A small farm wants to treat rows and patches of crop that are too wet or too steep for a tractor. It needs an electric multirotor drone that one person carries in a car, fills at the field's edge and flies over the plants to put down diluted, water-based liquid. Coarse streams are enough; mist would drift. The aircraft flies in dry weather, is splashed by its own liquid and lands on rough ground.

The operator must see the liquid level from outside, fill from above and rinse the tank in the field without tools. The farm's Wi-Fi network starts and stops the spraying, but only while the aircraft is armed. The farm already has chargers for 14.8 V packs. This is a middle-priced product: cost matters, but not above a safe flight.

| Item | Target or limit |
|---|---|
| Production | 40 a year |
| Liquid carried | 1.5 kg |
| Take-off mass | 5 kg at most |
| Battery | 14.8 V |
| Hover with full tank | 6 min or more |
| Total thrust | 1.8 times loaded weight or more |
| One motor stopped, full tank | The rest still hold the weight level |
| Circle swept in flight | 1.1 m at most |
| Stowed, propellers on | 1,100 x 350 x 350 mm at most, no tools |
| Flow | 0.4 L/min or more |
| Spread of outlets across the flight line | 300 mm or more |
| Clearance under the tank | 25 mm or more |
| Landing | 3 g, with a sideways load of half the vertical |
| Filling | 1 min at most |

**Design reasoning**

## What 1.5 kg of liquid asks for

I budget 2.8 kg empty, so 4.3 kg or 42 N at take-off. Thrust must reach 76 N. A 3 g landing puts 4.3 x 9.81 x 3 / 2 = 63 N on each of two legs, plus 32 N sideways.

## Rotors, folding and tank

| Choice | At the brief's limits | Result |
|---|---|---|
| Four rotors | Propellers up to 435 mm, the most disc area | Lost: with one stopped, the rest can't balance |
| Eight rotors | Up to 279 mm; each extra arm adds 123 g of motor, propeller, controller, plug and tube | Lost: 246 g more than six |
| Six rotors | Up to 343 mm | Chosen |
| Arms folding down | They reach 343 mm below the arms' level, and the antenna 131 mm above it | Lost: 474 mm high when stowed |
| Arms folding level | Length stays under 1,100 mm | Chosen |
| Printed tank | Any shape, but opaque | Lost: hides the level |
| Formed tub | One simple tool, translucent wall | Chosen |

I take 305 mm propellers at 340 mm radius. Neighbouring tips clear by 35 mm, and the swept circle is 985 mm.

If one motor stops, its opposite idles and four rotors give 56 N against 42 N. They can hold the aircraft level, but not steer its heading. Each controller reports its motor's speed back over the signal lead, and the autopilot must be set to land at once when one stops.

## Drive and battery

Each rotor gives 14 N at full throttle, 84 N in all. The ideal power is T^1.5/√(2ρA) = 124 W. At a figure of merit of 0.6 that is 206 W, or 0.26 N m at 7,500 rpm. A 700 rpm/V outrunner makes 0.0136 N m per ampere, so it draws 19 A. It is rated 0.18 N m, with a peak of 0.3 N m at 22 A. Hover needs half the thrust and about 0.13 N m. The propeller sits directly on the bell, and the motor's own bearings carry it.

Six motors at 22 A take 132 A. The 6 Ah, 25 C pack gives 150 A, the power module passes 200 A and each controller 30 A. The XT90 plug carries only 90 A steadily and 180 A at peak, the arm plugs 15 A and 30 A, so full throttle must stay brief; how long they stand it is to be measured. Ideal hover power is 264 W; at 47 % overall efficiency that is 38 A. Using 80 % of the pack gives 6 x 0.8 / 38 x 60 = 7.6 min.

## A hub that is also the distribution board

Two plates, 158 x 152 mm and 21 mm apart, hold all six arms. The lower one is a 1.6 mm FR4 board with heavy copper, which saves a separate power board.

The arms are 16 x 14 mm carbon tubes. Thrust bends one at its root block by 14 N x 275 mm = 3.9 N m, or 23 MPa. The same tube in aluminium would weigh 15 g more per arm.

Only the four diagonal arms fold, since the side arms already fit the stowed length. They turn 55 degrees. At 60 they would lie parallel to the side arm with axes 28 mm apart, and the mounts are 38 mm wide.

Each root turns on a brass sleeve 0.3 mm shorter than itself, so the pivot screw draws the plates onto the root and removes its play. A spring plunger 30 mm from the pivot locks the open arm; the motor's 0.3 N m puts 10 N on it. Sprung clips seat the arm at both ends.

The side arms sit in aluminium clamps 26 mm apart. The outer one holds down 14 x 296 / 26 = 159 N.

## Legs that resist spreading

The legs splay 15 degrees, so a landing pushes them outward. A spring plunger 22 mm below the hinge holds them. At 3 g with the side load it takes (63 x 46 + 32 x 173) / 22, about 380 N. That is 30 MPa of shear in its 4 mm pin.

The bracket's cheeks take an estimated 38 MPa. Printed nylon holds roughly 48 MPa, a factor of 1.26 where aircraft practice asks 1.5, so the brackets are milled from aluminium 6061-T6. It yields at about 275 MPa, a factor of 275 / 38 = 7. The pair weighs about 90 g more than in nylon and costs more. The power board's copper isn't in the model yet; it must stay 3 mm clear of the brackets and their screws. Rubber washers hold a folded leg level by friction.

## The tub hangs under the middle

The tub is centred under the hub, so emptying it doesn't shift the trim. Two rails carry its lid, and four latches pull the rim 1.3 mm into a soft gasket. At 30 kPa over 2,100 mm² the gasket pushes back with 63 N, so with the full tub each latch holds about 20 N. The lid's 24 mm deep lip stiffens it and damps slosh.

The filler stands behind the hub, where a jug can reach it. A standpipe, its mouth 1.4 mm above the filler's brim, lets air out.

## Four equal streams

A pump outside would need priming or a hole low in the tub. A submerged centrifugal pump needs neither a shaft seal nor a suction line. A bleed hole in its hose releases air trapped under the check valve. That valve opens at 30 mbar, against about 4 mbar of siphon head in level flight.

Four hoses run along the diagonal arms from 1 mm orifices. At 0.1 bar, with a coefficient of 0.6, each passes 0.6 x 0.785 mm² x 4.5 m/s = 0.13 L/min, 0.5 L/min together. With the valve and the lift, the pump then works at about 0.14 bar, and its 3 mm bleed hole takes another 0.6 x 7.07 mm² x 5.3 m/s = 1.4 L/min. Its curve must show 1.9 L/min at that pressure, or the hole must shrink.

## Leads, hoses and the compass

Supply and signal leads run inside the arms and pass each pivot on the inside of the fold, so folding slackens them. Each hose passes an eye midway between the open and folded arm. The compass stands on a mast about 135 mm above the power board, away from its currents. The spray board carries Wi-Fi; its 12 V pump supply needs the autopilot's armed line. The radio's kill channel stops all six rotors from a distance. Pulling the battery plug is the hard stop, but only for rotors that already stand still.

## Making forty a year

Injection tools don't pay at this number. Printed nylon takes the awkward shapes; metal goes to the hub's arm clamps, where nylon would creep, and to the leg roots and brackets, where bending is high.

| Pieces | Material | Process and what it asks |
|---|---|---|
| Arms, legs, skids, rails | Carbon fibre | Bought cut to length, those of arms and legs with their slots and holes |
| Power plate, spray board | FR4 | Board making |
| Top plate, deck, motor plates | Phenolic laminate | Routed; flat, with rounded inner corners |
| Mounts, clips, arm roots, tees, hangers, lid, latches | PA12 | Powder printing; pivot bores drilled afterwards |
| Arm clamps, leg brackets | Aluminium 6061-T6 | Milled from bar; the brackets' fork suits an 8 mm ball-nose cutter, and a cutter on a bar through the hinge bore sinks the washers' seats |
| Leg roots | Aluminium 6061-T6 | Turned, then flats and holes milled |
| Hose barbs; manifold | Brass C360; PVC | Turned from hexagon bar |
| Tub | PP | Sheet formed over a tool; 4.4 degrees of draft |
| Skid caps | EPDM | Pressed in a two-part mould |
| Pads, gasket | Foam | Cut from sheet |

Motors, propellers, controllers, packs, radios, pump, valve and plungers are bought.

## Assembly and service

The hub is closed first. The side arms' clamps and the folding arms then slide in from outside. Legs, motor mounts, avionics and deck follow. The bought units' sockets are open, so each is packed with silicone grease once its cable is in; those under the deck, before it goes on. The tank goes up as a unit and the rails are pushed through its hangers. Propellers go on last, and the battery plug, which is fitted before them, must be pulled out first.

A motor, its controller and mount come off with four screws and one plug, once the tie round the neck, and on the rear arms the tape, is cut. To rinse the tub, the latches are opened and it is set on the ground. Its rim is then about 10 mm below the lid's lip and valve, and it draws out forward on its slack hose.

## Check against the brief

| Target | Verdict |
|---|---|
| 40 a year | Met: processes suit it |
| 1.5 kg liquid | Met: tub holds about 1.65 L to its rim, 1.6 L with the pump in it |
| 5 kg | 4.3 kg estimated; to be weighed |
| 14.8 V | Met |
| 6 min hover | 7.6 min estimated; to be tested |
| 1.8 times weight | 84 / 42 = 2.0 calculated; to be tested |
| One motor stopped | 1.3 times weight calculated, but heading not controlled and motors about 10 % above their rated torque; to be tested. The autopilot must then land at once; the time until they overheat is to be measured |
| 1.1 m circle | Met: 985 mm |
| Stowed size | Met: 985 x 300 x 304 mm, blades turned lengthwise |
| 0.4 L/min | 0.5 calculated, if the pump can feed the bleed hole too; to be tested |
| 300 mm spread | Met: about 330 mm at the front pair, the closer one |
| 25 mm clearance | Met: 30.5 mm |
| Landing | Holds by calculation; to be tested. A sideways landing on a skid's tip twists the tee against its two small screws. Alone, each would take (32 N x cos 15° + 63 N x sin 15°) x 145 mm / 16 mm = 430 N, too much for the thin nylon under it, so the leg is also bonded into the tee and doesn't come off. Over the socket's 35 mm the bond takes 47 N x 145 mm / (2π x (8 mm)² x 35 mm) = 0.5 MPa, and epoxy on roughened nylon holds several times that |
| 1 min filling | 45 s at 2 L/min; to be tested |
| Tool-free rinsing, visible level | Level met; how far the tub draws out on its hose is to be tested |
| Wi-Fi control, splashes | To be tested; boards are coated, and the bought units' open sockets are packed with silicone grease |
| Middle price | Not costed; parts and shop hours must be priced before release |

Two weak spots remain. Creep in the nylon lid may use up much of the gasket's 1.3 mm squeeze. A hard pull on the battery plug bends the 3 mm deck. Both stay open: the lid needs ribs or a thicker top by its latches, and the deck a stiffer tongue under the plug.

design.py (build123d, millimetres) builds the pieces and their assembly, and ends with product, the parts list, where each made piece names the folder of its shop programs. Its other words: bodies: what moves as one, the first standing still; joins: how the copies of a body hold; joints: a tree, each at 0 in the pose drawn; after: joints that move first; holds_by: the pair that keeps a setting, or hand, or load; lifted: off the floor for this move; stops: copies that meet at the end of a range; cables: drawn only; order: each copy with the way it comes from, and how far; show: about six seconds of the product at work; comes_out: pulls right out; bends: pressed aside as the other moves; in_place: wound, tied or threaded where it sits; carries: the load of its use; yearly: how many are made in a year; spec: the ratings, loads, sizes and flows of such a product; drives: what moves each axis; tools: tool points with their payload; balances: it walks, flies, swims or balances. Part 1 of 3:

FILE: design.py
"""Six-rotor crop sprayer: a folding 680 mm frame with a tub, a pump and four drip hoses."""
from math import cos, pi, radians, sin, tan

from build123d import *


# Layout: X points forward between the red mounts
ARM_Z, ROTOR_R = 203, 340
ARMS = (30, 90, 150, 210, 270, 330)
FIXED, RED, CLOCKWISE = (90, 270), (30, 330), (30, 150, 270)
FOLDING = {30: 1, 150: -1, 210: 1, 330: -1}  # the way each arm folds, toward its side arm
SIDES = (0, 180)
TUBE_D, TUBE_BORE, ARM_START, ARM_L = 16, 14, 40, 273
M3_CLEAR, M3_INSERT, GLUE_GAP, LEAD_IN = 3.3, (4, 5), 0.3, 0.4
KEY_SLOT, KEY_W, KEY_L, DOWEL_D, DOWEL_L = 2.6, 2.4, 4, 2.5, 6  # a slot in a tube's end, and the rib or dowel that clocks it
PEG_D, PEG_X = 5, -40.5  # the mount cap's peg in its hole in the arm, from the rotor's axis
SMALL_PILOT, SMALL_CLEAR, LARGE_PILOT = 1.7, 2.4, 2.3  # for 2.2 and 2.9 thread-forming screws

# Hub
HUB_GAP, BOARD_T, PLATE_T = 21, 1.6, 2
HUB_FLOOR, HUB_CEILING = ARM_Z - HUB_GAP / 2, ARM_Z + HUB_GAP / 2
HUB_UNDER, HUB_TOP = HUB_FLOOR - BOARD_T, HUB_CEILING + PLATE_T
HUB_QUARTER, HUB_CORNER = ((79, 19), (63, 47), (46, 47), (24, 62), (20, 76)), 4
HUB_WINDOW, WINDOW_CORNER = ((21, 26), (30, 27), (33, 38), (25, 39)), 3.5  # clear of the legs' screws
BOARD_CENTRE_D, SLOT_X, SLOT_L, SLOT_W = 12, 44, 26, 14  # cable ways
SIGNAL_WAY, BATTERY_WAY = ((-10, 0), (33, 16)), ((-44, 0), (26, 19))  # place and size in the top plate
PAD_R, PAD_SIDE, PAD_HOLE, BATTERY_PADS, BATTERY_HOLE = 16, 4.2, 2.15, ((-48, 0), (-39, 0)), 4.4  # solder holes
PUMP_SOCKET, PUMP_SOCKET_H = (39, -43), 5.5  # JST PH, two poles
CLAMP_R, CLAMP_W, CLAMP_T, CLAMP_SCREW, CLAMP_GAP = (44, 70), 31, 6, 12, 0.6

# Arm folds
PIVOT_R, FOLD = 32, 55
SLEEVE_D, SLEEVE_BORE, SLEEVE_L, SLEEVE_PLAY = 5, 3.2, HUB_GAP - 0.3, 0.1
ROOT_W, ROOT_H, ROOT_L, ROOT_NOSE, ROOT_WEB = 21, HUB_GAP, 33, 8.5, 3.8
CLIP_R, CLIP_T, PARK_T, JAW_T, JAW_WRAP, JAW_LEAD, JAW_GRIP = 71, 8, 18, 1.4, 21, 2.5, 0.2
CLIP_WALL, CLIP_BACK, CLIP_BACK_T, JAW_TAPER, JAW_FILLET = 1.6, 8.6, 1, 1, 0.6
CLIP_SCREWS, PARK_SCREW = (15.5, 23.5), 12.5
LUG_R, LUG_TURN, LUG_W, LUG_GAP, RAMP_L, RAMP_DROP = 30, -26, 8.4, 0.3, 8, 4.6  # the plunger rides up the ramp and drops into the lug
LOCK_PIN, LOCK_PLAY, LOCK_STROKE, LOCK_BODY, LOCK_PITCH = 4, 0.2, 4, 6, 0.75  # indexing plunger M6 x 0.75
LOCK_COLLAR, KNOB_D, KNOB_H = (8, 3), 10, 6
GRIP_X, GRIP_T, GRIP_DROP, GRIP_SLIT, LEAD_ASIDE = -30, 2, 2.6, 0.8, 6.1
ARM_LEADS = {"plus": (3, 3.6, 0.2), "minus": (3, -3.6, -3.1), "signal": (1.5, 0, 2.9)}  # diameter, place aside in the grommet, and height at the pivot
PHASE_D, BATTERY_LEAD_D = 2.4, 5.5  # silicone wire of 0.8 and 6 mm2; the arms' supply leads have 1.5 mm2

# Motor mount, about the rotor's axis
NECK_FROM, NECK_TO, NECK_W, NECK_BEVEL, SPLIT_GAP, WIRE_WAY = -55, -24, 21, 5.5, 1, 14.4
EAR_X, EAR_Y, EAR_D, EAR_T, EAR_NUT, EAR_SPOT = (-50.5, -30.5), 11.5, 6.5, 3.4, 6.4, 5.2  # screw ears
FRAME_HALF, FRAME_T = ((-31, 10), (-19, 19), (20, 19), (32, 13), (35.5, 5)), 7
BAY_HALF = ((-22, 8), (-21, 12), (21, 12), (28.5, 6))
BUMPER_X, BUMPER_H = 28.5, 4
PLATE_HALF, PLATE_SCREW = ((-23, 15), (-18.5, 18.8), (19.5, 18.8), (27, 15)), (15, 15.4)
PLATE_BORE, LEAD_NOTCH_X, LEAD_NOTCH_W = 10, 18.5, 10
ESC_L, ESC_W, ESC_H, ESC_X, PAD_T = 26, 22, 6, 5, 2
ARM_PLUG, ARM_PLUG_NOSE, PLUG_GRIP = (12.6, 5.2, 8), (11, 3.8, 5), 0.05  # MR30: width, height and length, and how tight a plug sits
TIE_X, TIE_W, TIE_T, TIP_TIE_W, TAPE_W, TAPE_T = -40.5, 3.6, 1, 2.5, 12, 0.2
TAPED = (150, 210)

# Bought motor, from the underside of its base
MOTOR_D, BASE_D, BASE_T, BOLT_CIRCLE = 36, 34, 4, 25  # four M3 on a 25 mm circle
POST_D, POST_H, POST_STEP_D = 12, 16, 14
VENT_R, VENT_W, VENT_ARC, LEAD_SLOT_W = 11.5, 5, 28, 8.6
BEARING_D, SHAFT_D, INNER_RING_D = 9, 4, 5.6
STATOR_D, STATOR_BORE, STACK_Z, STACK_H, SLOTS, TOOTH_W = 29, 12, 6.5, 8, 12, 2
COIL_FROM, COIL_TO, COIL_W, COIL_TURN = 8.6, 13, 4.2, 1.7
RING_Z, RING_H, RING_BORE, MAGNETS, MAGNET_T, MAGNET_W, MAGNET_H = 5, 12.5, 33.6, 14, 2, 5.6, 9
BELL_UNDER, BELL_RIM, BELL_CROWN, SEAT_Z, SEAT_D, BELL_HUB_D, BELL_HUB_Z = 17.5, 19, 20.3, 21.5, 18, 16, 17
SPIGOT_D, SPIGOT_H, SPIGOT_BORE = RING_BORE, 1.5, 31
SPOKES, SPOKE_W, BELL_WINDOW, BELL_CORNER = 6, 2.4, (10, 15), 1.7
E_CLIP_D, E_CLIP_T, SHAFT_TAIL, PILOT_H = 7, 0.6, 1.8, 4

# Propeller 12 x 4.5: a 4 mm pilot and two M3 12 mm apart
PROP_HUB_D, PROP_HUB_H, PROP_SCREWS, PROP_CAP_T = 19, 4.5, 12, 1.52
BLADE = ((8, 9, 0, 3.8), (20, 17, 16, 3.6), (40, 28, 24, 2.8), (62, 31, 16, 2.4),  # radius, chord, twist, thickness
         (90, 27, 11, 1.9), (120, 20, 9, 1.4), (142, 13, 7, 1), (152.4, 5, 7, 0.7))

# Landing gear
SKID_Y, SKID_Z, SPLAY, HINGE_Z = 112, 7, 15, 180
HINGE_Y = SKID_Y - (HINGE_Z - SKID_Z) * tan(radians(SPLAY))
LEG_REACH = (HINGE_Z - SKID_Z) / cos(radians(SPLAY))
LEG_L, HEAD_L, PLUG_L, PLUG_D, PLUG_BORE, PLUG_FILLET = 140, 32, 25, 13.85, 9, 0.4
LEG_FOOT = LEG_REACH - HEAD_L - LEG_L
FLATS, FLATS_L, LEG_PIN_D, LEG_PIN_DROP, PLUG_HOLLOW, PLUG_LEAD = 13, 30.5, 3, 12, 21, 0.8
BRACKET_W, BRACKET_WEB, BRACKET_EDGE, BRACKET_TAP, WEB_L, CHEEK_L, CHEEK_BACK = 34, 6, 4.5, 7.5, 19, 29, 5
LOCK_DROP, FORK_PLAY, FORK_FILLET, FORK_CORNER, HEAD_SEAT = 22, 0.2, 4, 5, (6.2, 3.5)
CHEEK_T = (BRACKET_W - FLATS) / 2 - FORK_PLAY
FRICTION_D, FRICTION_T, FRICTION_SQUEEZE = 9, 2, 0.45  # rubber washers that keep a folded leg up
FRICTION_SEAT = FLATS / 2 - FRICTION_SQUEEZE + FRICTION_T
SKID_D, SKID_BORE, SKID_L, SKID_SLEEVE_D, SKID_SLEEVE_BORE, SKID_SLEEVE_L = 7.9, 6, 290, 10, 8, 134
TEE_D, TEE_H, TEE_CROSS_D, TEE_CROSS_L, TEE_SPOT, TEE_SCREWS = 20, 42, 13, 30, 9.4, (6, 20)
CAP_D, CAP_END_D, CAP_L, CAP_WIDEST, CAP_DEPTH, CAP_BORE = 14, 10.5, 23, 14, 18, 7.6

# Rails and hangers
RAIL_D, RAIL_BORE, RAIL_L, RAIL_REAR, RAIL_Y, RAIL_Z = 8, 6, 230, -137, 30, 184
BUSH_D, BUSH_BORE, BUSH_L, RING_X, RING_D, HANGER_FLANGE, HANGER_BOSS = 11, 7.5, 7, 60, 14, 2.5, 7.4
HANG_X, HANG_W, HANG_RING_D, HANG_FOOT, HANG_EAR, HANG_SLIT, PINCH_DROP = 77, 5, 11.6, (7.4, 9), 4, 1.2, 7.5
HANG_INSET, HANG_PLAY, BUSH_LIP = (HANG_SLIT + HANG_W) / 2, 0.2, 1
EYE_AT, EYE_TURN, EYE_D, EYE_BORE, EYE_L = (49, 49, 178), 58, 10, 6, 4  # keeps each hose inboard still while its arm folds

# Tub and lid
TUB_Z, TUB_H, TUB_L, TUB_W, TUB_CORNER, TUB_DRAFT, TUB_WALL, TUB_HEEL = 33, 117, 148, 90, 14, 4.4, 1.5, 6  # holds 1.7 L
RIM_L, RIM_W, RIM_CORNER = 176, 118, 27
FOOT_AT, FOOT_D, FOOT_H = (56, 27), 20, 2.5
PANEL_L, PANEL_TOP, PANEL_DEPTH, PANEL_CORNER = 112, 106, 1.2, 12
LID_Z, LID_T, LID_H, SKIRT_T, LID_PLAY, LID_EDGE = 157, 2, 13, 1.6, 0.6, 3.5
GASKET_W, GASKET_T, GASKET_SQUEEZE = 4, 4, 1.3  # soft closed-cell sponge, 30 kPa at that squeeze
LIP_L, LIP_W, LIP_CORNER, LIP_H, LIP_T, LIP_TAPER = 146, 104, 16, 26, 1.6, 4
GUIDE_X, GUIDE_Y, GUIDE_T = 80.8, (20, 34), 2  # ribs that centre the tub's ends and carry the hangers
LATCH_X, LATCH_L, LATCH_T, LATCH_EAR, LATCH_PLAY, LATCH_OPEN = 48, 24, 2.4, 6, 0.3, 60
LATCH_INSET, KNUCKLE_D, LATCH_PIN, LATCH_NOSE, LATCH_TAB = 3, 5.2, 2.5, (1.5, 1.9), 7
LATCH_Y, LATCH_RISE = RIM_W / 2 - LATCH_INSET, KNUCKLE_D / 2 + LATCH_PLAY
FILLER_X, INLET_X, DUCT_W, DUCT_H, DUCT_WALL, DUCT_FALL = -104, -55, 22, 7, 1.6, 1.5  # the filler stands behind the hub
FILLER_THREAD, FILLER_PITCH, FILLER_THREAD_L, FILLER_SPIGOT, FILLER_SEAT, FILLER_BORE, FILLER_H = 26.44, 1.814, 7, 23.5, 3, 20, 13  # G3/4
FILLER_Z = DUCT_H + DUCT_WALL - FILLER_SEAT
FILLER_CAP_D, FILLER_CAP_H, FILLER_CAP_DEPTH, FILLER_CAP_FLUTES = 32, 11.5, 9, 12
STANDPIPE_AT, STANDPIPE_BORE, STANDPIPE_H = (0, 24), 3, 20  # the lid's vent; its mouth stands above the filler's brim
GROMMET_AT, GROMMET_HOLE = (-16, -28), 10  # passes the pump's plug

# Bought pump, valve and manifold
PUMP_AT, PUMP_Z, OUTLET = (-9, -23), 36.5, (17.5, -8)
VOLUTE_D, VOLUTE_H, CHAMBER_D, CHAMBER_Z, CHAMBER_H, INTAKE_D, OUTLET_D, OUTLET_H = 28, 16, 21, 5.5, 6, 8, 10, 16
STRAINER_H, STRAINER_SLOTS, STRAINER_SLOT_W, SUCKER_D, SUCKER_R = 4, 24, 0.6, 11, 8  # its slots are finer than the orifices
CAN_D, CAN_H, WET_D, WET_H, PIN_D, THRUST_D = 24, 32, 11, 14, 2, 4
IMPELLER_D, IMPELLER_H, VANES = 19, 4.6, 6
RISER_D, RISER_BORE, SPOUT_D, SPOUT_BORE, SPOUT_L = 9, 6, 6.5, 4.5, 10  # silicone hose, and the spouts that it is pushed onto
RISER_LOOP = (((23, -25, 79), (1, 0.5, -0.1)), ((42, -18, 63), (1, 0.3, -1)), ((57, 4, 49), (0, 1, 0)), ((42, 24, 68), (-0.7, 0.1, 1)), ((16, 12, 104), (-1, -0.7, 1)))
BLEED_D, BLEED_RISE = 3, 4  # punched in the hose, above the pump's spout
VALVE_THREAD, VALVE_PITCH, VALVE_THREAD_L, VALVE_TAP, VALVE_AF, VALVE_L = 10, 1, 6, 8, 13, 8
MANIFOLD_AF, MANIFOLD_H, GLAND_D, GLAND_L, GLAND_PITCH, BARB_Z = 38, 14, 16, 10, 1.5, 7
SEAL_D, SEAL_T, SEAL_SQUEEZE = 26, 1.5, 0.3
MANIFOLD_Z = LID_Z + SEAL_T - SEAL_SQUEEZE
GLAND_RELIEF, PORT_D, PORT_DEPTH = (13.8, 2.5), 4.2, 12.7
BARB_THREAD, BARB_THREAD_L, BARB_RELIEF, BARB_AF, BARB_HEX_L = 5, 11.5, (3.8, 1.5), 7.938, 3
BARB_L, BARB_STEM, BARB_CREST, BARB_TIP, BARB_BORE, ORIFICE = 9, 3.2, 4, 4, 2, 1
HOSE_D = 5
SPRAY_AT, SPRAY_L, SPRAY_W, SPRAY_HOLES, SPRAY_LIFT = (44, -34.5), 52, 34, (46, 28), 4
SPRAY_SOCKETS, SPRAY_LAMP = ((-12, -12.5), (-22.3, 0), (9.5, 13.2)), (-21, -8)  # supply (JST PH), pump (JST XH), autopilot (JST PH)

# Deck, packs and avionics
DECK_T, DECK_POST_D, DECK_POST_H, STUD_L, DECK_TAP = 3, 6, 15, 6.5, 7
DECK_Z = HUB_TOP + DECK_POST_H
PACK_PAD_T = 4
PACK_Z = DECK_Z + DECK_T + PACK_PAD_T
PACK_FRONT, PACK_L, PACK_W, PACK_H, PACK_CORNER, BANK_W, BANK_H = 22, 114, 75, 30, 4, 35, 19
PACK_REAR = PACK_FRONT - PACK_W
BANK_CAP, SEAM_W, SEAM_DEPTH = 12, 1, 0.5
DECK_HALF, DECK_FRONT, TONGUE_W, TONGUE_Y = 61, 24, 24, -85
STRAP_Y, STRAP_W, STRAP_T = 8, 25, 1.2
PLUG_AT, PLUG_TILT, PLUG_W, PLUG_H, SOCKET_L, PLUG_L_OUT, PLUG_L_IN = (-55, -72, 242), 40, 21, 10, 20, 12, 9  # XT90
CONTACT_PITCH, CONTACT_D, CONTACT_SLEEVE, HOLDER_SCREWS = 10.5, 4.5, 5.6, (-44, -36)
HOLDER_FOOT_H, HOLDER_PILOT_L = 8.5, 7.2
DAMPER_D, DAMPER_H, DAMPER_AT = 5, 3, 14  # soft foam: the autopilot swings at about 45 Hz, under the rotors' 80
# Cased units: place, size, and each socket's (facing, offset, width)
PILOT = ((0, 0, HUB_TOP + DAMPER_H), (38, 38, 9), {"bank": (270, 12, 6), "receiver": (270, -2, 6), "power": (270, -12, 7), "antenna": (90, -8, 7),
                                                    "radio": (90, 12, 7), "switch": (0, 8, 6), "pump": (0, -4, 8), "motors": (180, 0, 14)})
MODULE = ((-40, -36, HUB_TOP), (26, 22, 11), {"in": (180, 0, 14), "out": (90, 3.5, 15), "pilot": (0, -2, 7)})
RECEIVER = ((-2, -56, HUB_TOP), (22, 18, 9), {"pilot": (90, 0, 6), "aerials": (270, 2, 9)})
RADIO = ((-36, 37, HUB_TOP), (30, 20, 9), {"pilot": (0, 0, 7), "aerial": (180, 0, 4)})
CASE_WALL, UNIT_BOARD_T, JACK_DEPTH, JACK_MARGIN = 1.2, 1.2, 4, 4
WHIP_D, WHIP_L = 2, 82  # sleeved aerials; a quarter wave at 915 MHz
SWITCH_AT, SWITCH_SIZE = (66, 0), (14, 10, 6)
MAST_D, MAST_FLAT, MAST_FOOT_T, MAST_BOSS, MAST_SEAT, MAST_TIP, SPACER_D = 4, 1.4, 5, (9, 18), 14, 2, 5
PUCK_Z, PUCK_D, PUCK_BASE_H, PUCK_COVER_H, PUCK_WALL, PUCK_FLOOR = 325, 36, 3.5, 5.5, 1.2, 2.2
COMPASS_D, COMPASS_NOTCH = 30, 2.4
CONE_D, CONE_TIP_D, CONE_H, CONE_LAND, CONE_BORE = 20, 7, 10, 1.5, 4.1

LOW, HIGH = (Align.CENTER, Align.CENTER, Align.MIN), (Align.CENTER, Align.CENTER, Align.MAX)


def on_arm(angle, along, across=0):
    """The plan position of a point given along and across an arm."""
    a = radians(angle)
    return along * cos(a) - across * sin(a), along * sin(a) + across * cos(a)


def four(x, y):
    return [(x, y), (-x, y), (-x, -y), (x, -y)]


def both_sides(half):
    """A closed outline from its half on the +Y side, counter-clockwise."""
    return [(x, -y) for x, y in half] + list(half[::-1])


def rounded(points, radius):
    with BuildSketch() as outline:
        Polygon(*points, align=None)
        fillet(outline.vertices(), radius)
    return outline.sketch


CLIP_HOLES = [on_arm(30, CLIP_R, -s) for s in CLIP_SCREWS]
PARK_HOLE = tuple(p + q for p, q in zip(on_arm(30, PIVOT_R), on_arm(30 + FOLD, CLIP_R - PIVOT_R, PARK_SCREW)))
LOCK_HOLE = tuple(p + q for p, q in zip(on_arm(30, PIVOT_R), on_arm(30 + LUG_TURN, LUG_R)))
HUB_HOLES = [p for at in (on_arm(30, PIVOT_R), PARK_HOLE, *CLIP_HOLES, *[(CLAMP_SCREW, r) for r in CLAMP_R]) for p in four(*at)]
ARM_PADS = [on_arm(a, PAD_R, s * FOLDING.get(a, 1) * PAD_SIDE) for a in ARMS for s in (1, -1)]
CLAMP_HOLES = [on_arm(s, x * CLAMP_SCREW, r) for s in SIDES for r in CLAMP_R for x in (-1, 1)]
HUB_OUTLINE = [*HUB_QUARTER, *[(-x, y) for x, y in HUB_QUARTER[::-1]], *[(-x, -y) for x, y in HUB_QUARTER], *[(x, -y) for x, y in HUB_QUARTER[::-1]]]
HUB_WINDOWS = [[(sx * x, sy * y) for x, y in HUB_WINDOW][::sx * sy] for sx, sy in four(1, 1)]
MOTOR_HOLES = [on_arm(a, BOLT_CIRCLE / 2) for a in range(45, 360, 90)]
PROP_HOLES = [(s * PROP_SCREWS / 2, 0) for s in (-1, 1)]
EARS = [(x, s * EAR_Y) for x in EAR_X for s in (-1, 1)]
NECK_FLAT = NECK_W / 2 - NECK_BEVEL
NECK = [(NECK_FLAT, -NECK_W / 2), (NECK_W / 2, -NECK_FLAT), (NECK_W / 2, NECK_FLAT), (NECK_FLAT, NECK_W / 2),
        (-NECK_FLAT, NECK_W / 2), (-NECK_W / 2, NECK_FLAT), (-NECK_W / 2, -NECK_FLAT), (-NECK_FLAT, -NECK_W / 2)]
LEG_ROOT_HOLES = ((0, LEG_PIN_D + 0.1), (LOCK_DROP, LOCK_PIN + 0.1), (HEAD_L + LEG_PIN_DROP, LEG_PIN_D + 0.1))  # drop and diameter: hinge, plunger and pin
VALVE_Z = MANIFOLD_Z - GLAND_L
MAST_FOOT_Z = HUB_TOP + MAST_BOSS[1] - MAST_SEAT
MAST_L = PUCK_Z + MAST_TIP - MAST_FOOT_Z


# Hub

def hub_sketch():
    with BuildSketch() as plate:
        add(rounded(HUB_OUTLINE, HUB_CORNER))
        for window in HUB_WINDOWS:
            add(rounded(window, WINDOW_CORNER), mode=Mode.SUBTRACT)
        with Locations((SLOT_X, 0)):
            SlotOverall(SLOT_L, SLOT_W, mode=Mode.SUBTRACT)
        with Locations(*HUB_HOLES):
            Circle(M3_CLEAR / 2, mode=Mode.SUBTRACT)
    return plate.sketch


def make_power_plate():
    """The lower hub plate is the distribution board."""
    with BuildPart() as plate:
        with BuildSketch():
            add(hub_sketch())
            Circle(BOARD_CENTRE_D / 2, mode=Mode.SUBTRACT)
            for places, d in ((ARM_PADS, PAD_HOLE), (BATTERY_PADS, BATTERY_HOLE)):
                with Locations(*places):
                    Circle(d / 2, mode=Mode.SUBTRACT)
        extrude(amount=BOARD_T)
    return plate.part


def make_top_plate():
    """Tapped for the four arm plungers."""
    with BuildPart() as plate:
        with BuildSketch():
            add(hub_sketch())
            with Locations(SIGNAL_WAY[0]):
                RectangleRounded(*SIGNAL_WAY[1], 3, mode=Mode.SUBTRACT)
            with Locations(BATTERY_WAY[0]):
                SlotOverall(*BATTERY_WAY[1], mode=Mode.SUBTRACT)
        extrude(amount=PLATE_T)
        with Locations(*four(*LOCK_HOLE)):
            Hole(LOCK_BODY / 2)
    return plate.part


def make_slot_grommet():
    """Keeps the battery leads off the top plate's edge."""
    length, width = BATTERY_WAY[1]
    with BuildPart() as grommet:
        for z, more, height in ((-1, 3, 1), (0, 0, PLATE_T), (PLATE_T, 3, 1)):
            with BuildSketch(Plane.XY.offset(z)):
                SlotOverall(length + more, width + more)
                SlotOverall(length - 2, width - 2, mode=Mode.SUBTRACT)
            extrude(amount=height)
    return grommet.part


def make_tube(d, bore, length):
    with BuildPart() as tube:
        with BuildSketch():
            Circle(d / 2)
            Circle(bore / 2, mode=Mode.SUBTRACT)
        extrude(amount=length)
    return tube.part


def carbon_tube(d, bore, length):
    """Stock tube, cut to length and chamfered."""
    with BuildPart() as tube:
        add(make_tube(d, bore, length))
        chamfer(tube.edges().filter_by(GeomType.CIRCLE).sort_by(SortBy.RADIUS)[-2:], LEAD_IN)
    return tube.part


def key_slot():
    """Through both walls of a tube's end, along X."""
    with BuildPart() as slot:
        with BuildSketch(Plane.YZ):
            SlotCenterToCenter(2 * KEY_L, KEY_SLOT, rotation=90)
        extrude(amount=TUBE_D, both=True)
    return slot.part


def make_arm_tube():
    """The slot at the hub and the hole at the mount lie in one plane, which sets the rotor upright."""
    with BuildPart() as tube:
        add(carbon_tube(TUBE_D, TUBE_BORE, ARM_L))
        add(key_slot(), mode=Mode.SUBTRACT)
        with Locations(Plane.YZ), Locations((0, ROTOR_R + PEG_X - ARM_START)):
            Cylinder(PEG_D / 2, TUBE_D, align=HIGH, mode=Mode.SUBTRACT)
    return tube.part


def make_upper_clamp():
    """Half a clamp; the tube runs along Z."""
    with BuildPart() as clamp:
        with BuildSketch():
            with Locations((0, CLAMP_GAP / 2)):
                Rectangle(CLAMP_W, (HUB_GAP - CLAMP_GAP) / 2, align=(Align.CENTER, Align.MIN))
            Circle(TUBE_D / 2, mode=Mode.SUBTRACT)
        extrude(amount=CLAMP_T / 2, both=True)
        with Locations(Plane.XZ), GridLocations(2 * CLAMP_SCREW, 0, 2, 1):
            Hole(M3_CLEAR / 2)
    return clamp.part


def make_lower_clamp():
    """Reamed for the dowel that clocks and stops a side arm."""
    with BuildPart() as clamp:
        add(make_upper_clamp())
        with Locations(Plane.XZ):
            Hole(DOWEL_D / 2)
    return clamp.part


def make_lead_grommet():
    """Grips the three leads in the outer mouth of the tube; they go in through its slits."""
    with BuildPart() as grommet:
        with BuildSketch():
            Circle(TUBE_BORE / 2 + 0.3)
            for (d, aside, _), outward in zip(ARM_LEADS.values(), (90, 270, 0)):
                with Locations(Location((GRIP_DROP, aside), outward)):
                    Circle(d / 2, mode=Mode.SUBTRACT)
                    Rectangle(TUBE_BORE, GRIP_SLIT, align=(Align.MIN, Align.CENTER), mode=Mode.SUBTRACT)
        extrude(amount=GRIP_T)
    return grommet.part


def make_pivot_sleeve():
    """Shorter than the root, so that the pivot screw draws both plates onto the root and leaves it no play."""
    return make_tube(SLEEVE_D, SLEEVE_BORE, SLEEVE_L)


def make_arm_root():
    """Turns on the sleeve, toward +Y; the leads pass its post on that side, and the lug for the plunger is on the other."""
    seat, top, land = ARM_START - PIVOT_R, ROOT_H / 2 - LUG_GAP, LOCK_PIN
    with BuildPart() as lug:
        with BuildSketch(Plane.YZ.offset(LUG_R).rotated((0, 0, LUG_TURN))):
            Polygon(*both_sides([(-land - RAMP_L, top - RAMP_DROP), (-land, top), (LUG_W, top)]), align=None)
        extrude(amount=LUG_W / 2, both=True)
        Cylinder(LUG_R + LUG_W / 2 + 0.2, ROOT_H, mode=Mode.INTERSECT)
    with BuildPart() as root:
        with BuildSketch():
            Polygon(*both_sides([(-1.5, ROOT_NOSE / 2 - 0.3), (seat, ROOT_W / 2), (ROOT_L, ROOT_W / 2)]), align=None)
        extrude(amount=ROOT_H / 2, both=True)
        chamfer(root.edges().filter_by(Axis.X), 3)
        Box(2 * seat, ROOT_W + 2, ROOT_H - 2 * ROOT_WEB, mode=Mode.SUBTRACT)
        Cylinder(ROOT_NOSE / 2, ROOT_H)
        Hole((SLEEVE_D + SLEEVE_PLAY) / 2)
        add(lug.part)
        with Locations(on_arm(LUG_TURN, LUG_R)):
            Hole((LOCK_PIN + LOCK_PLAY) / 2)
        with Locations(Plane.YZ.offset(ROOT_L)):
            CounterSinkHole((TUBE_D + GLUE_GAP) / 2, TUBE_D / 2 + 0.6, ROOT_L - seat, 90)
        with Locations(*[(seat, 0, s * TUBE_D / 2) for s in (1, -1)]):
            Box(KEY_L, KEY_W, TUBE_D - TUBE_BORE, align=(Align.MIN, Align.CENTER, Align.CENTER))
    return root.part


def make_plunger_body(reach):
    """Its shank passes a wall of that thickness."""
    with BuildPart() as body:
        with BuildSketch():
            RegularPolygon(LOCK_COLLAR[0] / 2, 6, major_radius=False)
        extrude(amount=LOCK_COLLAR[1])
        Cylinder(LOCK_BODY / 2, reach, align=HIGH)
        Hole(LOCK_PIN / 2 + 0.03)
    return body.part


def make_plunger_pin(reach):
    r, tip, low, top = LOCK_PIN / 2, -reach - LOCK_STROKE, LOCK_COLLAR[1], LOCK_COLLAR[1] + KNOB_H
    with BuildPart() as pin:
        with BuildSketch(Plane.XZ):
            Polygon((0, tip), (r - 0.7, tip), (r, tip + 0.7), (r, low), (KNOB_D / 2 - 2, low), (KNOB_D / 2 - 2, top - 3), (KNOB_D / 2, top - 2),
                    (KNOB_D / 2, top - 0.6), (KNOB_D / 2 - 0.6, top), (0, top), align=None)
        revolve(axis=Axis.Z)
    return pin.part


def make_clip(screws, bore, length):
    """Two sprung jaws, closer than the tube, and a post for each screw on a web; the tube comes in from +Y.
    The jaws thicken toward a back wall and meet it in a fillet, so that they bend evenly."""
    r, wrap, seat = TUBE_D / 2 - JAW_GRIP, radians(JAW_WRAP), Plane.YZ.shift_origin((0, -JAW_GRIP, 0)).offset(-CLIP_T / 2)
    lip, back = (r * sin(wrap), r * cos(wrap)), ((r + JAW_T) * sin(wrap) - JAW_TAPER, (r + JAW_T) * cos(wrap))
    with BuildPart() as clip:
        with BuildSketch(seat) as jaws:
            with Locations((-JAW_TAPER, 0)):
                Circle(r + JAW_T)
            with Locations((-CLIP_BACK, 0)):
                Rectangle(CLIP_BACK_T, HUB_GAP, align=(Align.MAX, Align.CENTER))
            fillet(jaws.vertices().filter_by_position(Axis.X, -CLIP_BACK - 0.1, -r).sort_by(Axis.Y)[1:-1], JAW_FILLET)
            Polygon((0, 0), (2 * lip[0], -2 * lip[1]), (2 * r, 0), (2 * lip[0], 2 * lip[1]), align=None, mode=Mode.SUBTRACT)
            for s in (1, -1):
                lead_in = [lip, (lip[0] + JAW_LEAD, lip[1] + 1), (lip[0] + JAW_LEAD, back[1] + 0.6), back]
                Polygon(*[(x, s * y) for x, y in lead_in][::s], align=None)
        extrude(amount=length)
        with BuildSketch(Plane.YZ):
            Polygon(*both_sides([(-screws[-1], HUB_GAP / 2), (-CLIP_BACK - JAW_GRIP, HUB_GAP / 2)]), align=None)
        extrude(amount=CLIP_WALL / 2, both=True)
        with Locations(*[(0, -r + 0.5, z) for z in (-HUB_GAP / 2 + CLIP_WALL / 2, HUB_GAP / 2 - CLIP_WALL / 2)]):
            Box(CLIP_T, screws[-1] - r + 0.5, CLIP_WALL, align=(Align.CENTER, Align.MAX, Align.CENTER))
        with Locations(*[(0, -s) for s in screws]):
            Cylinder(bore / 2 + CLIP_WALL, HUB_GAP)
            Hole(bore / 2)
        with Locations(seat):
            Hole(r)
    return clip.part


def make_arm_clip():
    return make_clip(CLIP_SCREWS, M3_CLEAR, CLIP_T)


def make_park_clip():
    """Holds the folded arm, with the pivot's friction, against three times its weight, and spaces the plates."""
    return make_clip([PARK_SCREW], M3_INSERT[0], PARK_T)


# Motor mount

def neck_half(side):
    """One half of the clamp round the tube's end, with its four ears."""
    with BuildPart() as neck:
        with BuildSketch(Plane.YZ.offset(NECK_FROM)):
            Polygon(*NECK, align=None)
        extrude(amount=NECK_TO - NECK_FROM)
        chamfer(neck.faces().sort_by(Axis.X)[-1].edges(), 2.5)
        chamfer(neck.faces().sort_by(Axis.X)[0].edges(), 0.8)
        with Locations(*EARS):
            Cylinder(EAR_D / 2, 2 * (EAR_T if side > 0 else EAR_NUT) + SPLIT_GAP)
        split(bisect_by=Plane.XY.offset(side * SPLIT_GAP / 2), keep=Keep.TOP if side > 0 else Keep.BOTTOM)
    return neck.part


def tube_seat():
    with BuildPart() as seat:
        with Locations(Plane.YZ.offset(NECK_FROM)):
            Cylinder(TUBE_D / 2, ARM_START + ARM_L - ROTOR_R - NECK_FROM, align=LOW)
            Cone(TUBE_D / 2 + 0.5, TUBE_D / 2, 0.5, align=LOW)
    return seat.part


def make_motor_mount():
    """The lower half of the clamp, and an open frame for the controller with a bumper at its tip."""
    with BuildPart() as mount:
        extrude(rounded(both_sides(FRAME_HALF), 6), amount=-FRAME_T)
        chamfer(mount.faces().sort_by(Axis.Z)[0].edges(), 1.5)
        with BuildSketch():
            add(rounded(both_sides(FRAME_HALF), 6))
            split(bisect_by=Plane.YZ.offset(BUMPER_X))
        extrude(amount=BUMPER_H)
        chamfer(mount.faces().sort_by(Axis.Z)[-1].edges().group_by(Axis.X)[0], 1)
        with Locations((NECK_TO, 0, -SPLIT_GAP / 2)):
            Box(-NECK_TO, 2 * FRAME_HALF[1][1], 1, align=(Align.MAX, Align.CENTER, Align.MIN), mode=Mode.SUBTRACT)
        add(neck_half(-1))
        extrude(rounded(both_sides(BAY_HALF), 2), amount=-NECK_W, mode=Mode.SUBTRACT)
        add(tube_seat(), mode=Mode.SUBTRACT)
        with Locations(Plane.YZ.offset(NECK_TO)):
            Cylinder(WIRE_WAY / 2, 12, mode=Mode.SUBTRACT)
        with Locations(*EARS):
            Hole(SMALL_PILOT / 2)
        with Locations(*four(*PLATE_SCREW)):
            Hole(SMALL_PILOT / 2)
    return mount.part


def make_mount_cap():
    """Its tapered peg locks the mount on the tube, round and along."""
    with BuildPart() as cap:
        add(neck_half(1))
        add(tube_seat(), mode=Mode.SUBTRACT)
        with Locations((PEG_X, 0, TUBE_BORE / 2)):
            Cylinder(PEG_D / 2 - 0.05, TUBE_D - TUBE_BORE, align=LOW)
            Cone(PEG_D / 2 - 0.6, PEG_D / 2 - 0.05, 1, align=HIGH)
        with Locations(*EARS):
            Hole(SMALL_CLEAR / 2)
        with Locations(*[(x, y, EAR_T + SPLIT_GAP / 2) for x, y in EARS]):
            Cylinder(EAR_SPOT / 2, NECK_W, align=LOW, mode=Mode.SUBTRACT)
    return cap.part


def make_motor_plate():
    tip = PLATE_HALF[-1][0]
    with BuildPart() as plate:
        with BuildSketch():
            add(rounded(both_sides(PLATE_HALF), 2))
            with Locations((tip, 0)):
                RectangleRounded(2 * (tip - LEAD_NOTCH_X), LEAD_NOTCH_W, 2, mode=Mode.SUBTRACT)
        extrude(amount=PLATE_T)
        Hole(PLATE_BORE / 2)
        with Locations(*MOTOR_HOLES):
            Hole(M3_CLEAR / 2)
        with Locations(*four(*PLATE_SCREW)):
            Hole(SMALL_CLEAR / 2)
    return plate.part


def make_controller_pad():
    """Adhesive foam, cut away for the motor's screws and shaft."""
    with BuildPart() as pad:
        with BuildSketch():
            with Locations((ESC_X, 0)):
                Rectangle(ESC_L - 2, ESC_W)
            Circle(PLATE_BORE / 2 - 0.5, mode=Mode.SUBTRACT)
            with Locations(*four(MOTOR_HOLES[0][0], MOTOR_HOLES[0][1] + 2)):
                SlotOverall(11, 7, rotation=90, mode=Mode.SUBTRACT)
        extrude(amount=PAD_T)
    return pad.part


def make_case(length, width, height, corner=1.5):
    """A sleeved or cased bought unit."""
    with BuildPart() as case:
        Box(length, width, height, align=LOW)
        fillet(case.edges(), corner)
    return case.part


def arm_plug_section(width, height):
    """MR30: round on one side and square on the other, so that it goes in one way only."""
    with BuildSketch() as section:
        SlotOverall(width, height)
        Rectangle(width / 2, height, align=(Align.MIN, Align.CENTER))
        fillet(section.vertices().group_by(Axis.X)[-1], 1)
    return section.sketch


def make_arm_plug():
    with BuildPart() as plug:
        for (width, height, length), sense in ((ARM_PLUG, -1), (ARM_PLUG_NOSE, 1)):
            with BuildSketch(Plane.YZ):
                add(arm_plug_section(width, height))
            extrude(amount=sense * length)
    return plug.part


def make_speed_controller():
    """The arm's plug goes into its inner end."""
    with BuildPart() as controller:
        add(make_case(ESC_L, ESC_W, ESC_H, 0.8))
        with BuildSketch(Plane.YZ.offset(-ESC_L / 2)), Locations((0, ESC_H / 2)):
            add(arm_plug_section(*[size - PLUG_GRIP for size in ARM_PLUG_NOSE[:2]]))
        extrude(amount=ARM_PLUG_NOSE[2], mode=Mode.SUBTRACT)
    return controller.part


def make_band(points, width, thickness, over=0, head=None):
    """A cable tie or a turn of tape round an outline in YZ, lying on what is already there."""
    with BuildSketch() as inside:
        Polygon(*points, align=None)
        if over:
            offset(amount=over)
    with BuildPart() as band:
        with BuildSketch(Plane.YZ):
            Polygon(*points, align=None)
            offset(amount=over + thickness)
            add(inside.sketch, mode=Mode.SUBTRACT)
        extrude(amount=width / 2, both=True)
        if head:
            with Locations((0, *head)):
                Box(width + 1.4, 3.2, 4.4)
    return band.part


def round_hose():
    """The neck's outline with the hose under it."""
    return NECK + [(s * (HOSE_D / 2 - 0.3), -NECK_W / 2 - HOSE_D - 0.2) for s in (-1, 1)]


def make_tip_tie():
    nose = FRAME_HALF[-1][0]
    points = [(BUMPER_X, -FRAME_T), (nose, -FRAME_T), (nose, BUMPER_H), (BUMPER_X, BUMPER_H)]
    return make_band(points, TIP_TIE_W, TIE_T, head=(BUMPER_X - 1.8, 1.5))


# Bought motor

def base_openings():
    """Three vents, and the slot for the leads."""
    with BuildSketch() as openings:
        for a in (90, 180, 270):
            SlotArc(CenterArc((0, 0), VENT_R, a - VENT_ARC / 2, VENT_ARC, mode=Mode.PRIVATE), VENT_W)
        with Locations((BASE_D / 2, 0)):
            SlotOverall(BASE_D - POST_STEP_D - 3, LEAD_SLOT_W)
    return openings.sketch


def make_motor_base():
    """Carries the stator outside its post, and the shaft's two bearings inside it."""
    bore = SHAFT_D / 2 + 0.03
    with BuildPart() as base:
        with BuildSketch(Plane.XZ):
            Polygon((bore, 0), (INNER_RING_D / 2, 0), (INNER_RING_D / 2, 0.3), (BEARING_D / 2, 0.3), (BEARING_D / 2, 0), (BASE_D / 2 - 0.5, 0), (BASE_D / 2, 0.5),
                    (BASE_D / 2, BASE_T), (POST_STEP_D / 2, BASE_T), (POST_STEP_D / 2, STACK_Z), (POST_D / 2, STACK_Z), (POST_D / 2, POST_H), (bore, POST_H), align=None)
        revolve(axis=Axis.Z)
        extrude(base_openings(), amount=BASE_T, mode=Mode.SUBTRACT)
        with Locations(*MOTOR_HOLES):
            Hole(1.5)
    return base.part


def make_stator_core():
    with BuildPart() as core:
        with BuildSketch():
            Circle(STATOR_D / 2)
            Circle(STATOR_D / 2 - 1, mode=Mode.SUBTRACT)
            with PolarLocations(STATOR_D / 2, SLOTS, 180 / SLOTS):
                Rectangle(4, 1.6, mode=Mode.SUBTRACT)
            with PolarLocations((COIL_FROM + COIL_TO) / 2, SLOTS):
                Rectangle(COIL_TO - COIL_FROM + 1.6, TOOTH_W)
            Circle(COIL_FROM - 0.3)
            Circle(STATOR_BORE / 2, mode=Mode.SUBTRACT)
        extrude(amount=STACK_H)
    return core.part


def make_stator_winding():
    """Twelve coils, the ring that joins them, and the sleeve in which the phase leads leave."""
    with BuildPart() as coil:
        with BuildSketch(Plane.YZ.offset(COIL_FROM)), Locations((0, STACK_H / 2)):
            RectangleRounded(COIL_W, STACK_H + 2 * COIL_TURN, 1.6)
            Rectangle(TOOTH_W, STACK_H, mode=Mode.SUBTRACT)
        extrude(amount=COIL_TO - COIL_FROM)
    with BuildPart() as winding:
        with PolarLocations(0, SLOTS):
            add(coil.part)
        with BuildSketch(Plane.XY.offset(-COIL_TURN - 0.2)):
            Circle(COIL_FROM + 1.6)
            Circle(COIL_FROM + 0.4, mode=Mode.SUBTRACT)
        extrude(amount=1)
        with Locations((COIL_FROM + 2, 0, -COIL_TURN - 2.8)):
            Box(2, LEAD_SLOT_W - 1, 3.6, align=(Align.MIN, Align.CENTER, Align.MIN))
            Box(BASE_D / 2 - COIL_FROM - 2, LEAD_SLOT_W - 1, 2.4, align=(Align.MIN, Align.CENTER, Align.MIN))
    return winding.part


def make_magnet_ring():
    with BuildPart() as ring:
        add(make_tube(MOTOR_D, RING_BORE, RING_H))
        with BuildSketch(Plane.XY.offset(STACK_Z + (STACK_H - MAGNET_H) / 2 - RING_Z)):
            with PolarLocations(RING_BORE / 2 - MAGNET_T, MAGNETS):
                Rectangle(MAGNET_T + 0.4, MAGNET_W, align=(Align.MIN, Align.CENTER))
        extrude(amount=MAGNET_H)
    return ring.part


def bell_windows():
    with BuildSketch() as windows:
        Circle(BELL_WINDOW[1])
        Circle(BELL_WINDOW[0], mode=Mode.SUBTRACT)
        with PolarLocations(MOTOR_D / 4, SPOKES):
            Rectangle(MOTOR_D / 2, SPOKE_W, mode=Mode.SUBTRACT)
        fillet(windows.vertices(), BELL_CORNER)
    return windows.sketch


def make_motor_bell():
    """Spoked top of the rotor, with the propeller's seat."""
    spigot, low = SPIGOT_D / 2, BELL_UNDER - SPIGOT_H
    with BuildPart() as bell:
        with BuildSketch(Plane.XZ):
            Polygon((SHAFT_D / 2, POST_H), (INNER_RING_D / 2, POST_H), (INNER_RING_D / 2, BELL_HUB_Z), (BELL_HUB_D / 2, BELL_HUB_Z),
                    (BELL_HUB_D / 2, BELL_UNDER), (SPIGOT_BORE / 2, BELL_UNDER), (SPIGOT_BORE / 2, low), (spigot, low), (spigot, BELL_UNDER),
                    (MOTOR_D / 2, BELL_UNDER), (MOTOR_D / 2, BELL_RIM), (SEAT_D / 2, BELL_CROWN), (SEAT_D / 2, SEAT_Z),
                    (SHAFT_D / 2, SEAT_Z), align=None)
        revolve(axis=Axis.Z)
        extrude(bell_windows(), amount=SEAT_Z, mode=Mode.SUBTRACT)
        with Locations(*PROP_HOLES):
            Hole(1.5)
    return bell.part


def make_motor_shaft():
    """With the clip that takes the thrust; its top is the propeller's pilot."""
    with BuildPart() as shaft:
        with Locations((0, 0, -SHAFT_TAIL)):
            Cylinder(SHAFT_D / 2, SHAFT_TAIL + SEAT_Z + PILOT_H, align=LOW)
        chamfer(shaft.edges().filter_by(GeomType.CIRCLE), 0.3)
        Cylinder(E_CLIP_D / 2, E_CLIP_T, align=HIGH)
    return shaft.part


def make_propeller(hand):
    """hand 1 turns anticlockwise from above, -1 clockwise."""
    with BuildPart() as blade:
        for radius, chord, twist, thick in BLADE:
            with BuildSketch(Plane.YZ.offset(radius)) as section:
                with BuildLine(Location((0, PROP_HUB_H / 2), twist * hand)):
                    lead, trail = (hand * 0.45 * chord, 0), (-hand * 0.55 * chord, 0)
                    Spline(lead, (hand * 0.33 * chord, 0.42 * thick), (hand * 0.1 * chord, 0.58 * thick), (-hand * 0.25 * chord, 0.42 * thick), trail)
                    Spline(lead, (hand * 0.33 * chord, -0.36 * thick), (hand * 0.1 * chord, -0.42 * thick), (-hand * 0.25 * chord, -0.2 * thick), trail)
                make_face()
        loft()
    with BuildPart() as propeller:
        Cylinder(PROP_HUB_D / 2, PROP_HUB_H, align=LOW)
        with PolarLocations(0, 2):
            add(blade.part)
        Cylinder(SHAFT_D / 2 + 0.05, 3 * PROP_HUB_H, mode=Mode.SUBTRACT)
        with Locations(*PROP_HOLES):
            Cylinder(1.6, 3 * PROP_HUB_H, mode=Mode.SUBTRACT)
    return propeller.part


def make_propeller_cap():
    with BuildPart() as cap:
        with BuildSketch():
            SlotCenterToCenter(PROP_SCREWS, 8)
            with Locations((0, 0), *PROP_HOLES):
                Circle(M3_CLEAR / 2, mode=Mode.SUBTRACT)
        extrude(amount=PROP_CAP_T)
    return cap.part


# Landing gear

def down_leg(drop, out=0):
    """A point of the deployed leg in YZ, from its hinge."""
    return on_arm(SPLAY, out, -drop)


def make_leg_bracket():
    """A fork about the hinge, on the four screws that pass both plates and a side arm's clamps.
    The leg stops on the cross web when down and on the top web when folded; the plunger, low in one cheek, holds it against the landing's spread.
    The fork's inner corners suit an 8 mm ball-nose cutter."""
    top, r, back = HUB_UNDER - HINGE_Z, TUBE_D / 2, TUBE_D / 2 + BRACKET_WEB
    inner, outer = CLAMP_R[0] - BRACKET_EDGE - HINGE_Y, CLAMP_R[1] + BRACKET_EDGE - HINGE_Y
    with BuildPart() as bracket:
        with BuildSketch(Plane.YZ):
            add(rounded([(inner, top), (inner, top - 9), down_leg(6, -back - 2), down_leg(WEB_L, -back), down_leg(WEB_L, -r - 1),
                         down_leg(CHEEK_L, -CHEEK_BACK), down_leg(CHEEK_L, r), (outer, -4), (outer, top)], 2))
        extrude(amount=BRACKET_W / 2, both=True)
        with BuildSketch(Plane.YZ) as fork:
            Polygon(down_leg(WEB_L, -r), down_leg(WEB_L, -back), down_leg(FLATS_L, -back), (20, -30), (20, r),
                    down_leg(-r * (1 + sin(radians(SPLAY))) / cos(radians(SPLAY)), -r), align=None)
            fillet(fork.vertices().sort_by_distance((-back, r))[0], FORK_CORNER)
        extrude(amount=FLATS / 2 + FORK_PLAY, both=True, mode=Mode.SUBTRACT)
        fillet([bracket.edges().sort_by_distance((s * FLATS / 2, *down_leg(WEB_L / 2, -r)))[0] for s in (1, -1)], FORK_FILLET)
        Cylinder(FRICTION_D / 2 + 0.4, 2 * FRICTION_SEAT, rotation=(0, 90, 0), mode=Mode.SUBTRACT)
        with Locations(Plane.YZ.offset(BRACKET_W / 2)):
            CounterBoreHole(M3_CLEAR / 2, HEAD_SEAT[0] / 2, HEAD_SEAT[1])
            with Locations(down_leg(LOCK_DROP)):
                CounterSinkHole(LOCK_BODY / 2 + 0.1, LOCK_BODY / 2 + 0.1 + LEAD_IN, CHEEK_T, 90)
        with Locations(*[(x, y - HINGE_Y, top) for x, y in CLAMP_HOLES[:4]]):
            Hole(1.5, BRACKET_TAP)
        with Locations(*[(s * PARK_HOLE[0], PARK_HOLE[1] - HINGE_Y, top) for s in (1, -1)]):
            Hole(HEAD_SEAT[0] / 2 + 0.2, 2)
    return bracket.part


def make_leg_root():
    """A domed hinge head with two flats, on a hollow plug that is bonded and pinned in the leg."""
    r, plug, end = TUBE_D / 2, PLUG_D / 2, -HEAD_L - PLUG_L
    with BuildPart() as root:
        with BuildSketch(Plane.XZ) as profile:
            with BuildLine():
                Polyline((0, r), (0, end), (plug - PLUG_LEAD, end), (plug, end + PLUG_LEAD), (plug, -HEAD_L), (r, -HEAD_L), (r, 0))
                CenterArc((0, 0), r, 0, 90)
            make_face()
            fillet(profile.vertices().sort_by_distance((plug, -HEAD_L))[0], PLUG_FILLET)
        revolve(axis=Axis.Z)
        with Locations(*[(s * (FLATS + r) / 2, 0, -FLATS_L) for s in (1, -1)]):
            Box(r, TUBE_D, FLATS_L + r, align=LOW, mode=Mode.SUBTRACT)
        with Locations((0, 0, end)):
            Cylinder(PLUG_BORE / 2, PLUG_HOLLOW, align=LOW, mode=Mode.SUBTRACT)
        for drop, d in LEG_ROOT_HOLES:
            with Locations(Plane.YZ), Locations((0, -drop)):
                Hole(d / 2)
    return root.part


def make_friction_washer():
    return make_tube(FRICTION_D, M3_CLEAR, FRICTION_T)

def make_leg_tube():
    with BuildPart() as tube:
        add(make_tube(TUBE_D, TUBE_BORE, LEG_L))
        foot, head = [ends.sort_by(SortBy.RADIUS) for ends in tube.edges().filter_by(GeomType.CIRCLE).group_by(Axis.Z)]
        chamfer([foot[-1], head[0]], LEAD_IN)
        add(key_slot(), mode=Mode.SUBTRACT)
        with Locations(Plane.YZ), Locations((0, LEG_L - LEG_PIN_DROP)):
            Hole(LEG_PIN_D / 2 + 0.05)
        with Locations(Plane.XZ), Locations(*[(0, z) for z in TEE_SCREWS]):
            Cylinder(SMALL_CLEAR / 2, TUBE_D, align=LOW, mode=Mode.SUBTRACT)
    return tube.part


def make_leg_plug():
    """Keyed and bonded in the foot of the leg, it takes the tee's screws."""
    with BuildPart() as plug:
        Cylinder((TUBE_BORE - GLUE_GAP) / 2, sum(TEE_SCREWS), align=LOW)
        chamfer(plug.edges().sort_by(Axis.Z)[-1], 0.8)
        Box(TUBE_D - 0.6, KEY_W, KEY_L, align=LOW)
        with Locations(Plane.XZ), Locations(*[(0, z) for z in TEE_SCREWS]):
            Hole(SMALL_PILOT / 2)
    return plug.part


def make_skid_tube():
    return carbon_tube(SKID_D, SKID_BORE, SKID_L)


def make_skid_sleeve():
    return carbon_tube(SKID_SLEEVE_D, SKID_SLEEVE_BORE, SKID_SLEEVE_L)


def make_tee():
    """Bonded on the skid and on the leg, which stands on the floor of its socket; two screws hold it while the bond sets."""
    with BuildPart() as tee:
        Cylinder(TEE_CROSS_D / 2, TEE_CROSS_L, rotation=(0, 90, 0))
        chamfer(tee.edges().filter_by(GeomType.CIRCLE), 0.5)
        with BuildSketch(Plane.XZ):
            Polygon((0, -4), (TEE_CROSS_D / 2 - 2, -4), (TEE_D / 2, 1), (TEE_D / 2, TEE_H - 6), (TEE_D / 2 - 0.5, TEE_H), (0, TEE_H), align=None)
        revolve(axis=Axis.Z)
        with Locations(Plane.YZ):
            Hole((SKID_SLEEVE_D + GLUE_GAP) / 2)
        with Locations((0, 0, TEE_H)):
            CounterSinkHole((TUBE_D + GLUE_GAP) / 2, TUBE_D / 2 + 0.5, TEE_H - LEG_FOOT, 90)
        with Locations(Plane.XZ.offset(TEE_D / 2)), Locations(*[(0, LEG_FOOT + z) for z in TEE_SCREWS]):
            CounterBoreHole(SMALL_CLEAR / 2, EAR_SPOT / 2, TEE_D / 2 - TEE_SPOT, TEE_D / 2)
    return tee.part


def make_skid_cap():
    with BuildPart() as cap:
        with BuildSketch(Plane.XZ):
            with BuildLine():
                Polyline((CAP_END_D / 2, 0), (CAP_BORE / 2, 0), (CAP_BORE / 2, CAP_DEPTH), (0, CAP_DEPTH), (0, CAP_L), (CAP_END_D / 2 - 2, CAP_L))
                ThreePointArc((CAP_END_D / 2, 0), (CAP_D / 2 - 0.6, CAP_L / 4), (CAP_D / 2, CAP_WIDEST))
                TangentArc((CAP_D / 2, CAP_WIDEST), (CAP_END_D / 2 - 2, CAP_L), tangent=(0, 1))
            make_face()
        revolve(axis=Axis.Z)
    return cap.part


# Rails

def make_rail():
    return carbon_tube(RAIL_D, RAIL_BORE, RAIL_L)


def make_rail_bush():
    return make_tube(BUSH_D, BUSH_BORE, BUSH_L)


def make_rail_hanger(hand=1):
    """A ring with a lip for the rail's bush and an eye for the hose, held under the hub by an arm clip's screws."""
    drop = HUB_UNDER - RAIL_Z
    holes = [(x - RING_X, y - RAIL_Y) for x, y in CLIP_HOLES]
    eye = Plane((EYE_AT[0] - RING_X, EYE_AT[1] - RAIL_Y, EYE_AT[2] - RAIL_Z), x_dir=(*on_arm(EYE_TURN, 0, 1), 0), z_dir=(*on_arm(EYE_TURN, 1), 0))
    with BuildPart() as hanger:
        with BuildSketch(Plane.YZ.offset(-BUSH_L / 2)):
            Circle(RING_D / 2)
            Rectangle(RING_D, RING_D, align=(Align.CENTER, Align.MIN))
        extrude(amount=BUSH_L + BUSH_LIP)
        split(bisect_by=Plane.XY.offset(drop), keep=Keep.BOTTOM)
        with BuildSketch(Plane.XY.offset(drop)):
            Polygon((-BUSH_L / 2, -RING_D / 2 - 2), (holes[1][0] - 2, holes[1][1] - 2), holes[1], holes[0], (BUSH_L / 2, -BUSH_D / 2), (-BUSH_L / 2, -BUSH_D / 2), align=None)
        extrude(amount=-HANGER_FLANGE - 2)
        with Locations(*[(x, y, drop) for x, y in holes]):
            Cylinder(HANGER_BOSS / 2, HANGER_BOSS, align=HIGH)
            Hole(M3_INSERT[0] / 2)
        with BuildSketch(eye):
            Circle(EYE_D / 2)
            Rectangle(EYE_D, HUB_UNDER - EYE_AT[2], align=(Align.CENTER, Align.MIN))
            Circle(EYE_BORE / 2, mode=Mode.SUBTRACT)
        extrude(amount=EYE_L / 2, both=True)
        with BuildSketch(Plane.XY.offset(drop)):
            stem = [eye.from_local_coords((s * EYE_D / 2, 0, t * EYE_L / 2)) for s, t in ((-1, 1), (1, -1))]
            Polygon((-BUSH_L / 2, RING_D / 4), (BUSH_L / 2 + BUSH_LIP, RING_D / 2), *[(p.X, p.Y) for p in stem], align=None)
        extrude(amount=-HANGER_FLANGE)
        with Locations(Plane.ZY.offset(BUSH_L / 2)):
            CounterBoreHole(RAIL_D / 2 + 0.5, BUSH_D / 2, BUSH_L, BUSH_L + BUSH_LIP)
            Cone(BUSH_D / 2, BUSH_D / 2 + LEAD_IN, LEAD_IN, align=HIGH, mode=Mode.SUBTRACT)
        if hand < 0:
            mirror(hanger.part, about=Plane.XZ, mode=Mode.REPLACE)
    return hanger.part


def make_rail_hanger_left():
    return make_rail_hanger(1)


def make_rail_hanger_right():
    return make_rail_hanger(-1)


def make_tank_hanger():
    """A slit ring on the rail and a stem down to the lid; the pinch screw comes from outboard."""
    drop = RAIL_Z - LID_Z
    with BuildPart() as hanger:
        with BuildSketch(Plane.YZ):
            Circle(HANG_RING_D / 2)
            with Locations((-HANG_INSET, 0)):
                Rectangle(HANG_W, drop, align=(Align.CENTER, Align.MAX))
            Rectangle(HANG_EAR, PINCH_DROP + 3, align=(Align.MIN, Align.MAX))
            Rectangle(HANG_SLIT, drop, align=(Align.CENTER, Align.MAX), mode=Mode.SUBTRACT)
        extrude(amount=HANG_W / 2, both=True)
        with Locations(Plane.YZ.offset(HANG_W / 2), Plane.ZY.offset(HANG_W / 2)):
            CounterSinkHole((RAIL_D + HANG_PLAY) / 2, (RAIL_D + HANG_PLAY) / 2 + LEAD_IN, HANG_W / 2, 90)
        with Locations((0, -HANG_INSET, -drop)):
            Cylinder(HANG_FOOT[0] / 2, HANG_FOOT[1], align=LOW)
            with Locations((0, 0, HANG_FOOT[1])):
                Cone(HANG_FOOT[0] / 2, HANG_W / 2 - 0.2, 4, align=LOW)
            Cylinder(LARGE_PILOT / 2, HANG_FOOT[1] - 0.5, align=LOW, mode=Mode.SUBTRACT)
        with Locations(Plane.XZ), Locations((0, -PINCH_DROP)):
            Cylinder(SMALL_PILOT / 2, HANG_RING_D, align=LOW, mode=Mode.SUBTRACT)
            Cylinder(SMALL_CLEAR / 2, HANG_RING_D, align=HIGH, mode=Mode.SUBTRACT)
    return hanger.part


# Tank

def tub_body(inset):
    """The tub's outside, or with inset its room: drafted walls, a sunk panel in each long side and four feet."""
    draft = radians(TUB_DRAFT)
    with BuildPart() as body:
        with BuildSketch(Plane.XY.offset(inset)):
            grow = inset * tan(draft) - inset
            RectangleRounded(TUB_L + 2 * grow, TUB_W + 2 * grow, TUB_CORNER + grow)
        extrude(amount=TUB_H - inset, taper=-TUB_DRAFT)
        for s in (-1, 1):
            wall = Plane((0, s * (TUB_W / 2 - PANEL_DEPTH - inset), 0), x_dir=(-s, 0, 0), z_dir=(0, s * cos(draft), -sin(draft)))
            with BuildSketch(wall):
                RectangleRounded(PANEL_L + inset, 2 * PANEL_TOP + inset, PANEL_CORNER)
            extrude(amount=3, taper=-55, mode=Mode.SUBTRACT)
        with BuildSketch(Plane.XY.offset(inset)), Locations(*four(*FOOT_AT)):
            Circle(FOOT_D / 2 - inset / 2)
        extrude(amount=-FOOT_H, taper=40)
    with BuildPart() as heel:
        with BuildSketch(Plane.XY.offset(inset)):
            RectangleRounded(TUB_L + 2 * grow, TUB_W + 2 * grow, TUB_CORNER + grow)
        extrude(amount=TUB_H - inset, taper=-TUB_DRAFT)
        sharp = heel.part
        fillet(heel.faces().sort_by(Axis.Z)[0].edges(), TUB_HEEL - inset)
    return body.part.cut(sharp.cut(heel.part))


def make_tub():
    with BuildPart() as tub:
        add(tub_body(0))
        with BuildSketch(Plane.XY.offset(TUB_H)):
            RectangleRounded(RIM_L, RIM_W, RIM_CORNER)
        extrude(amount=-TUB_WALL)
        add(tub_body(TUB_WALL), mode=Mode.SUBTRACT)
    return tub.part


def rim_outline(more):
    with BuildSketch() as outline:
        RectangleRounded(RIM_L + 2 * more, RIM_W + 2 * more, RIM_CORNER + more)
    return outline.sketch


def lip_body(inset):
    """The lid's inner lip, or with inset its room: straight down to the tub's rim, and tapered below it."""
    with BuildPart() as body:
        for z, taper in ((-LID_T, 0), (TUB_Z + TUB_H - LID_Z, 0), (-LIP_H, LIP_TAPER)):
            with BuildSketch(Plane.XY.offset(z)):
                RectangleRounded(LIP_L - 2 * (inset + taper), LIP_W - 2 * (inset + taper), LIP_CORNER - inset - taper)
        loft(ruled=True)
    return body.part


def duct_plan(wall):
    with BuildSketch() as plan:
        with Locations(((FILLER_X + INLET_X) / 2, 0)):
            SlotCenterToCenter(INLET_X - FILLER_X, DUCT_W + 2 * wall)
    return plan.sketch
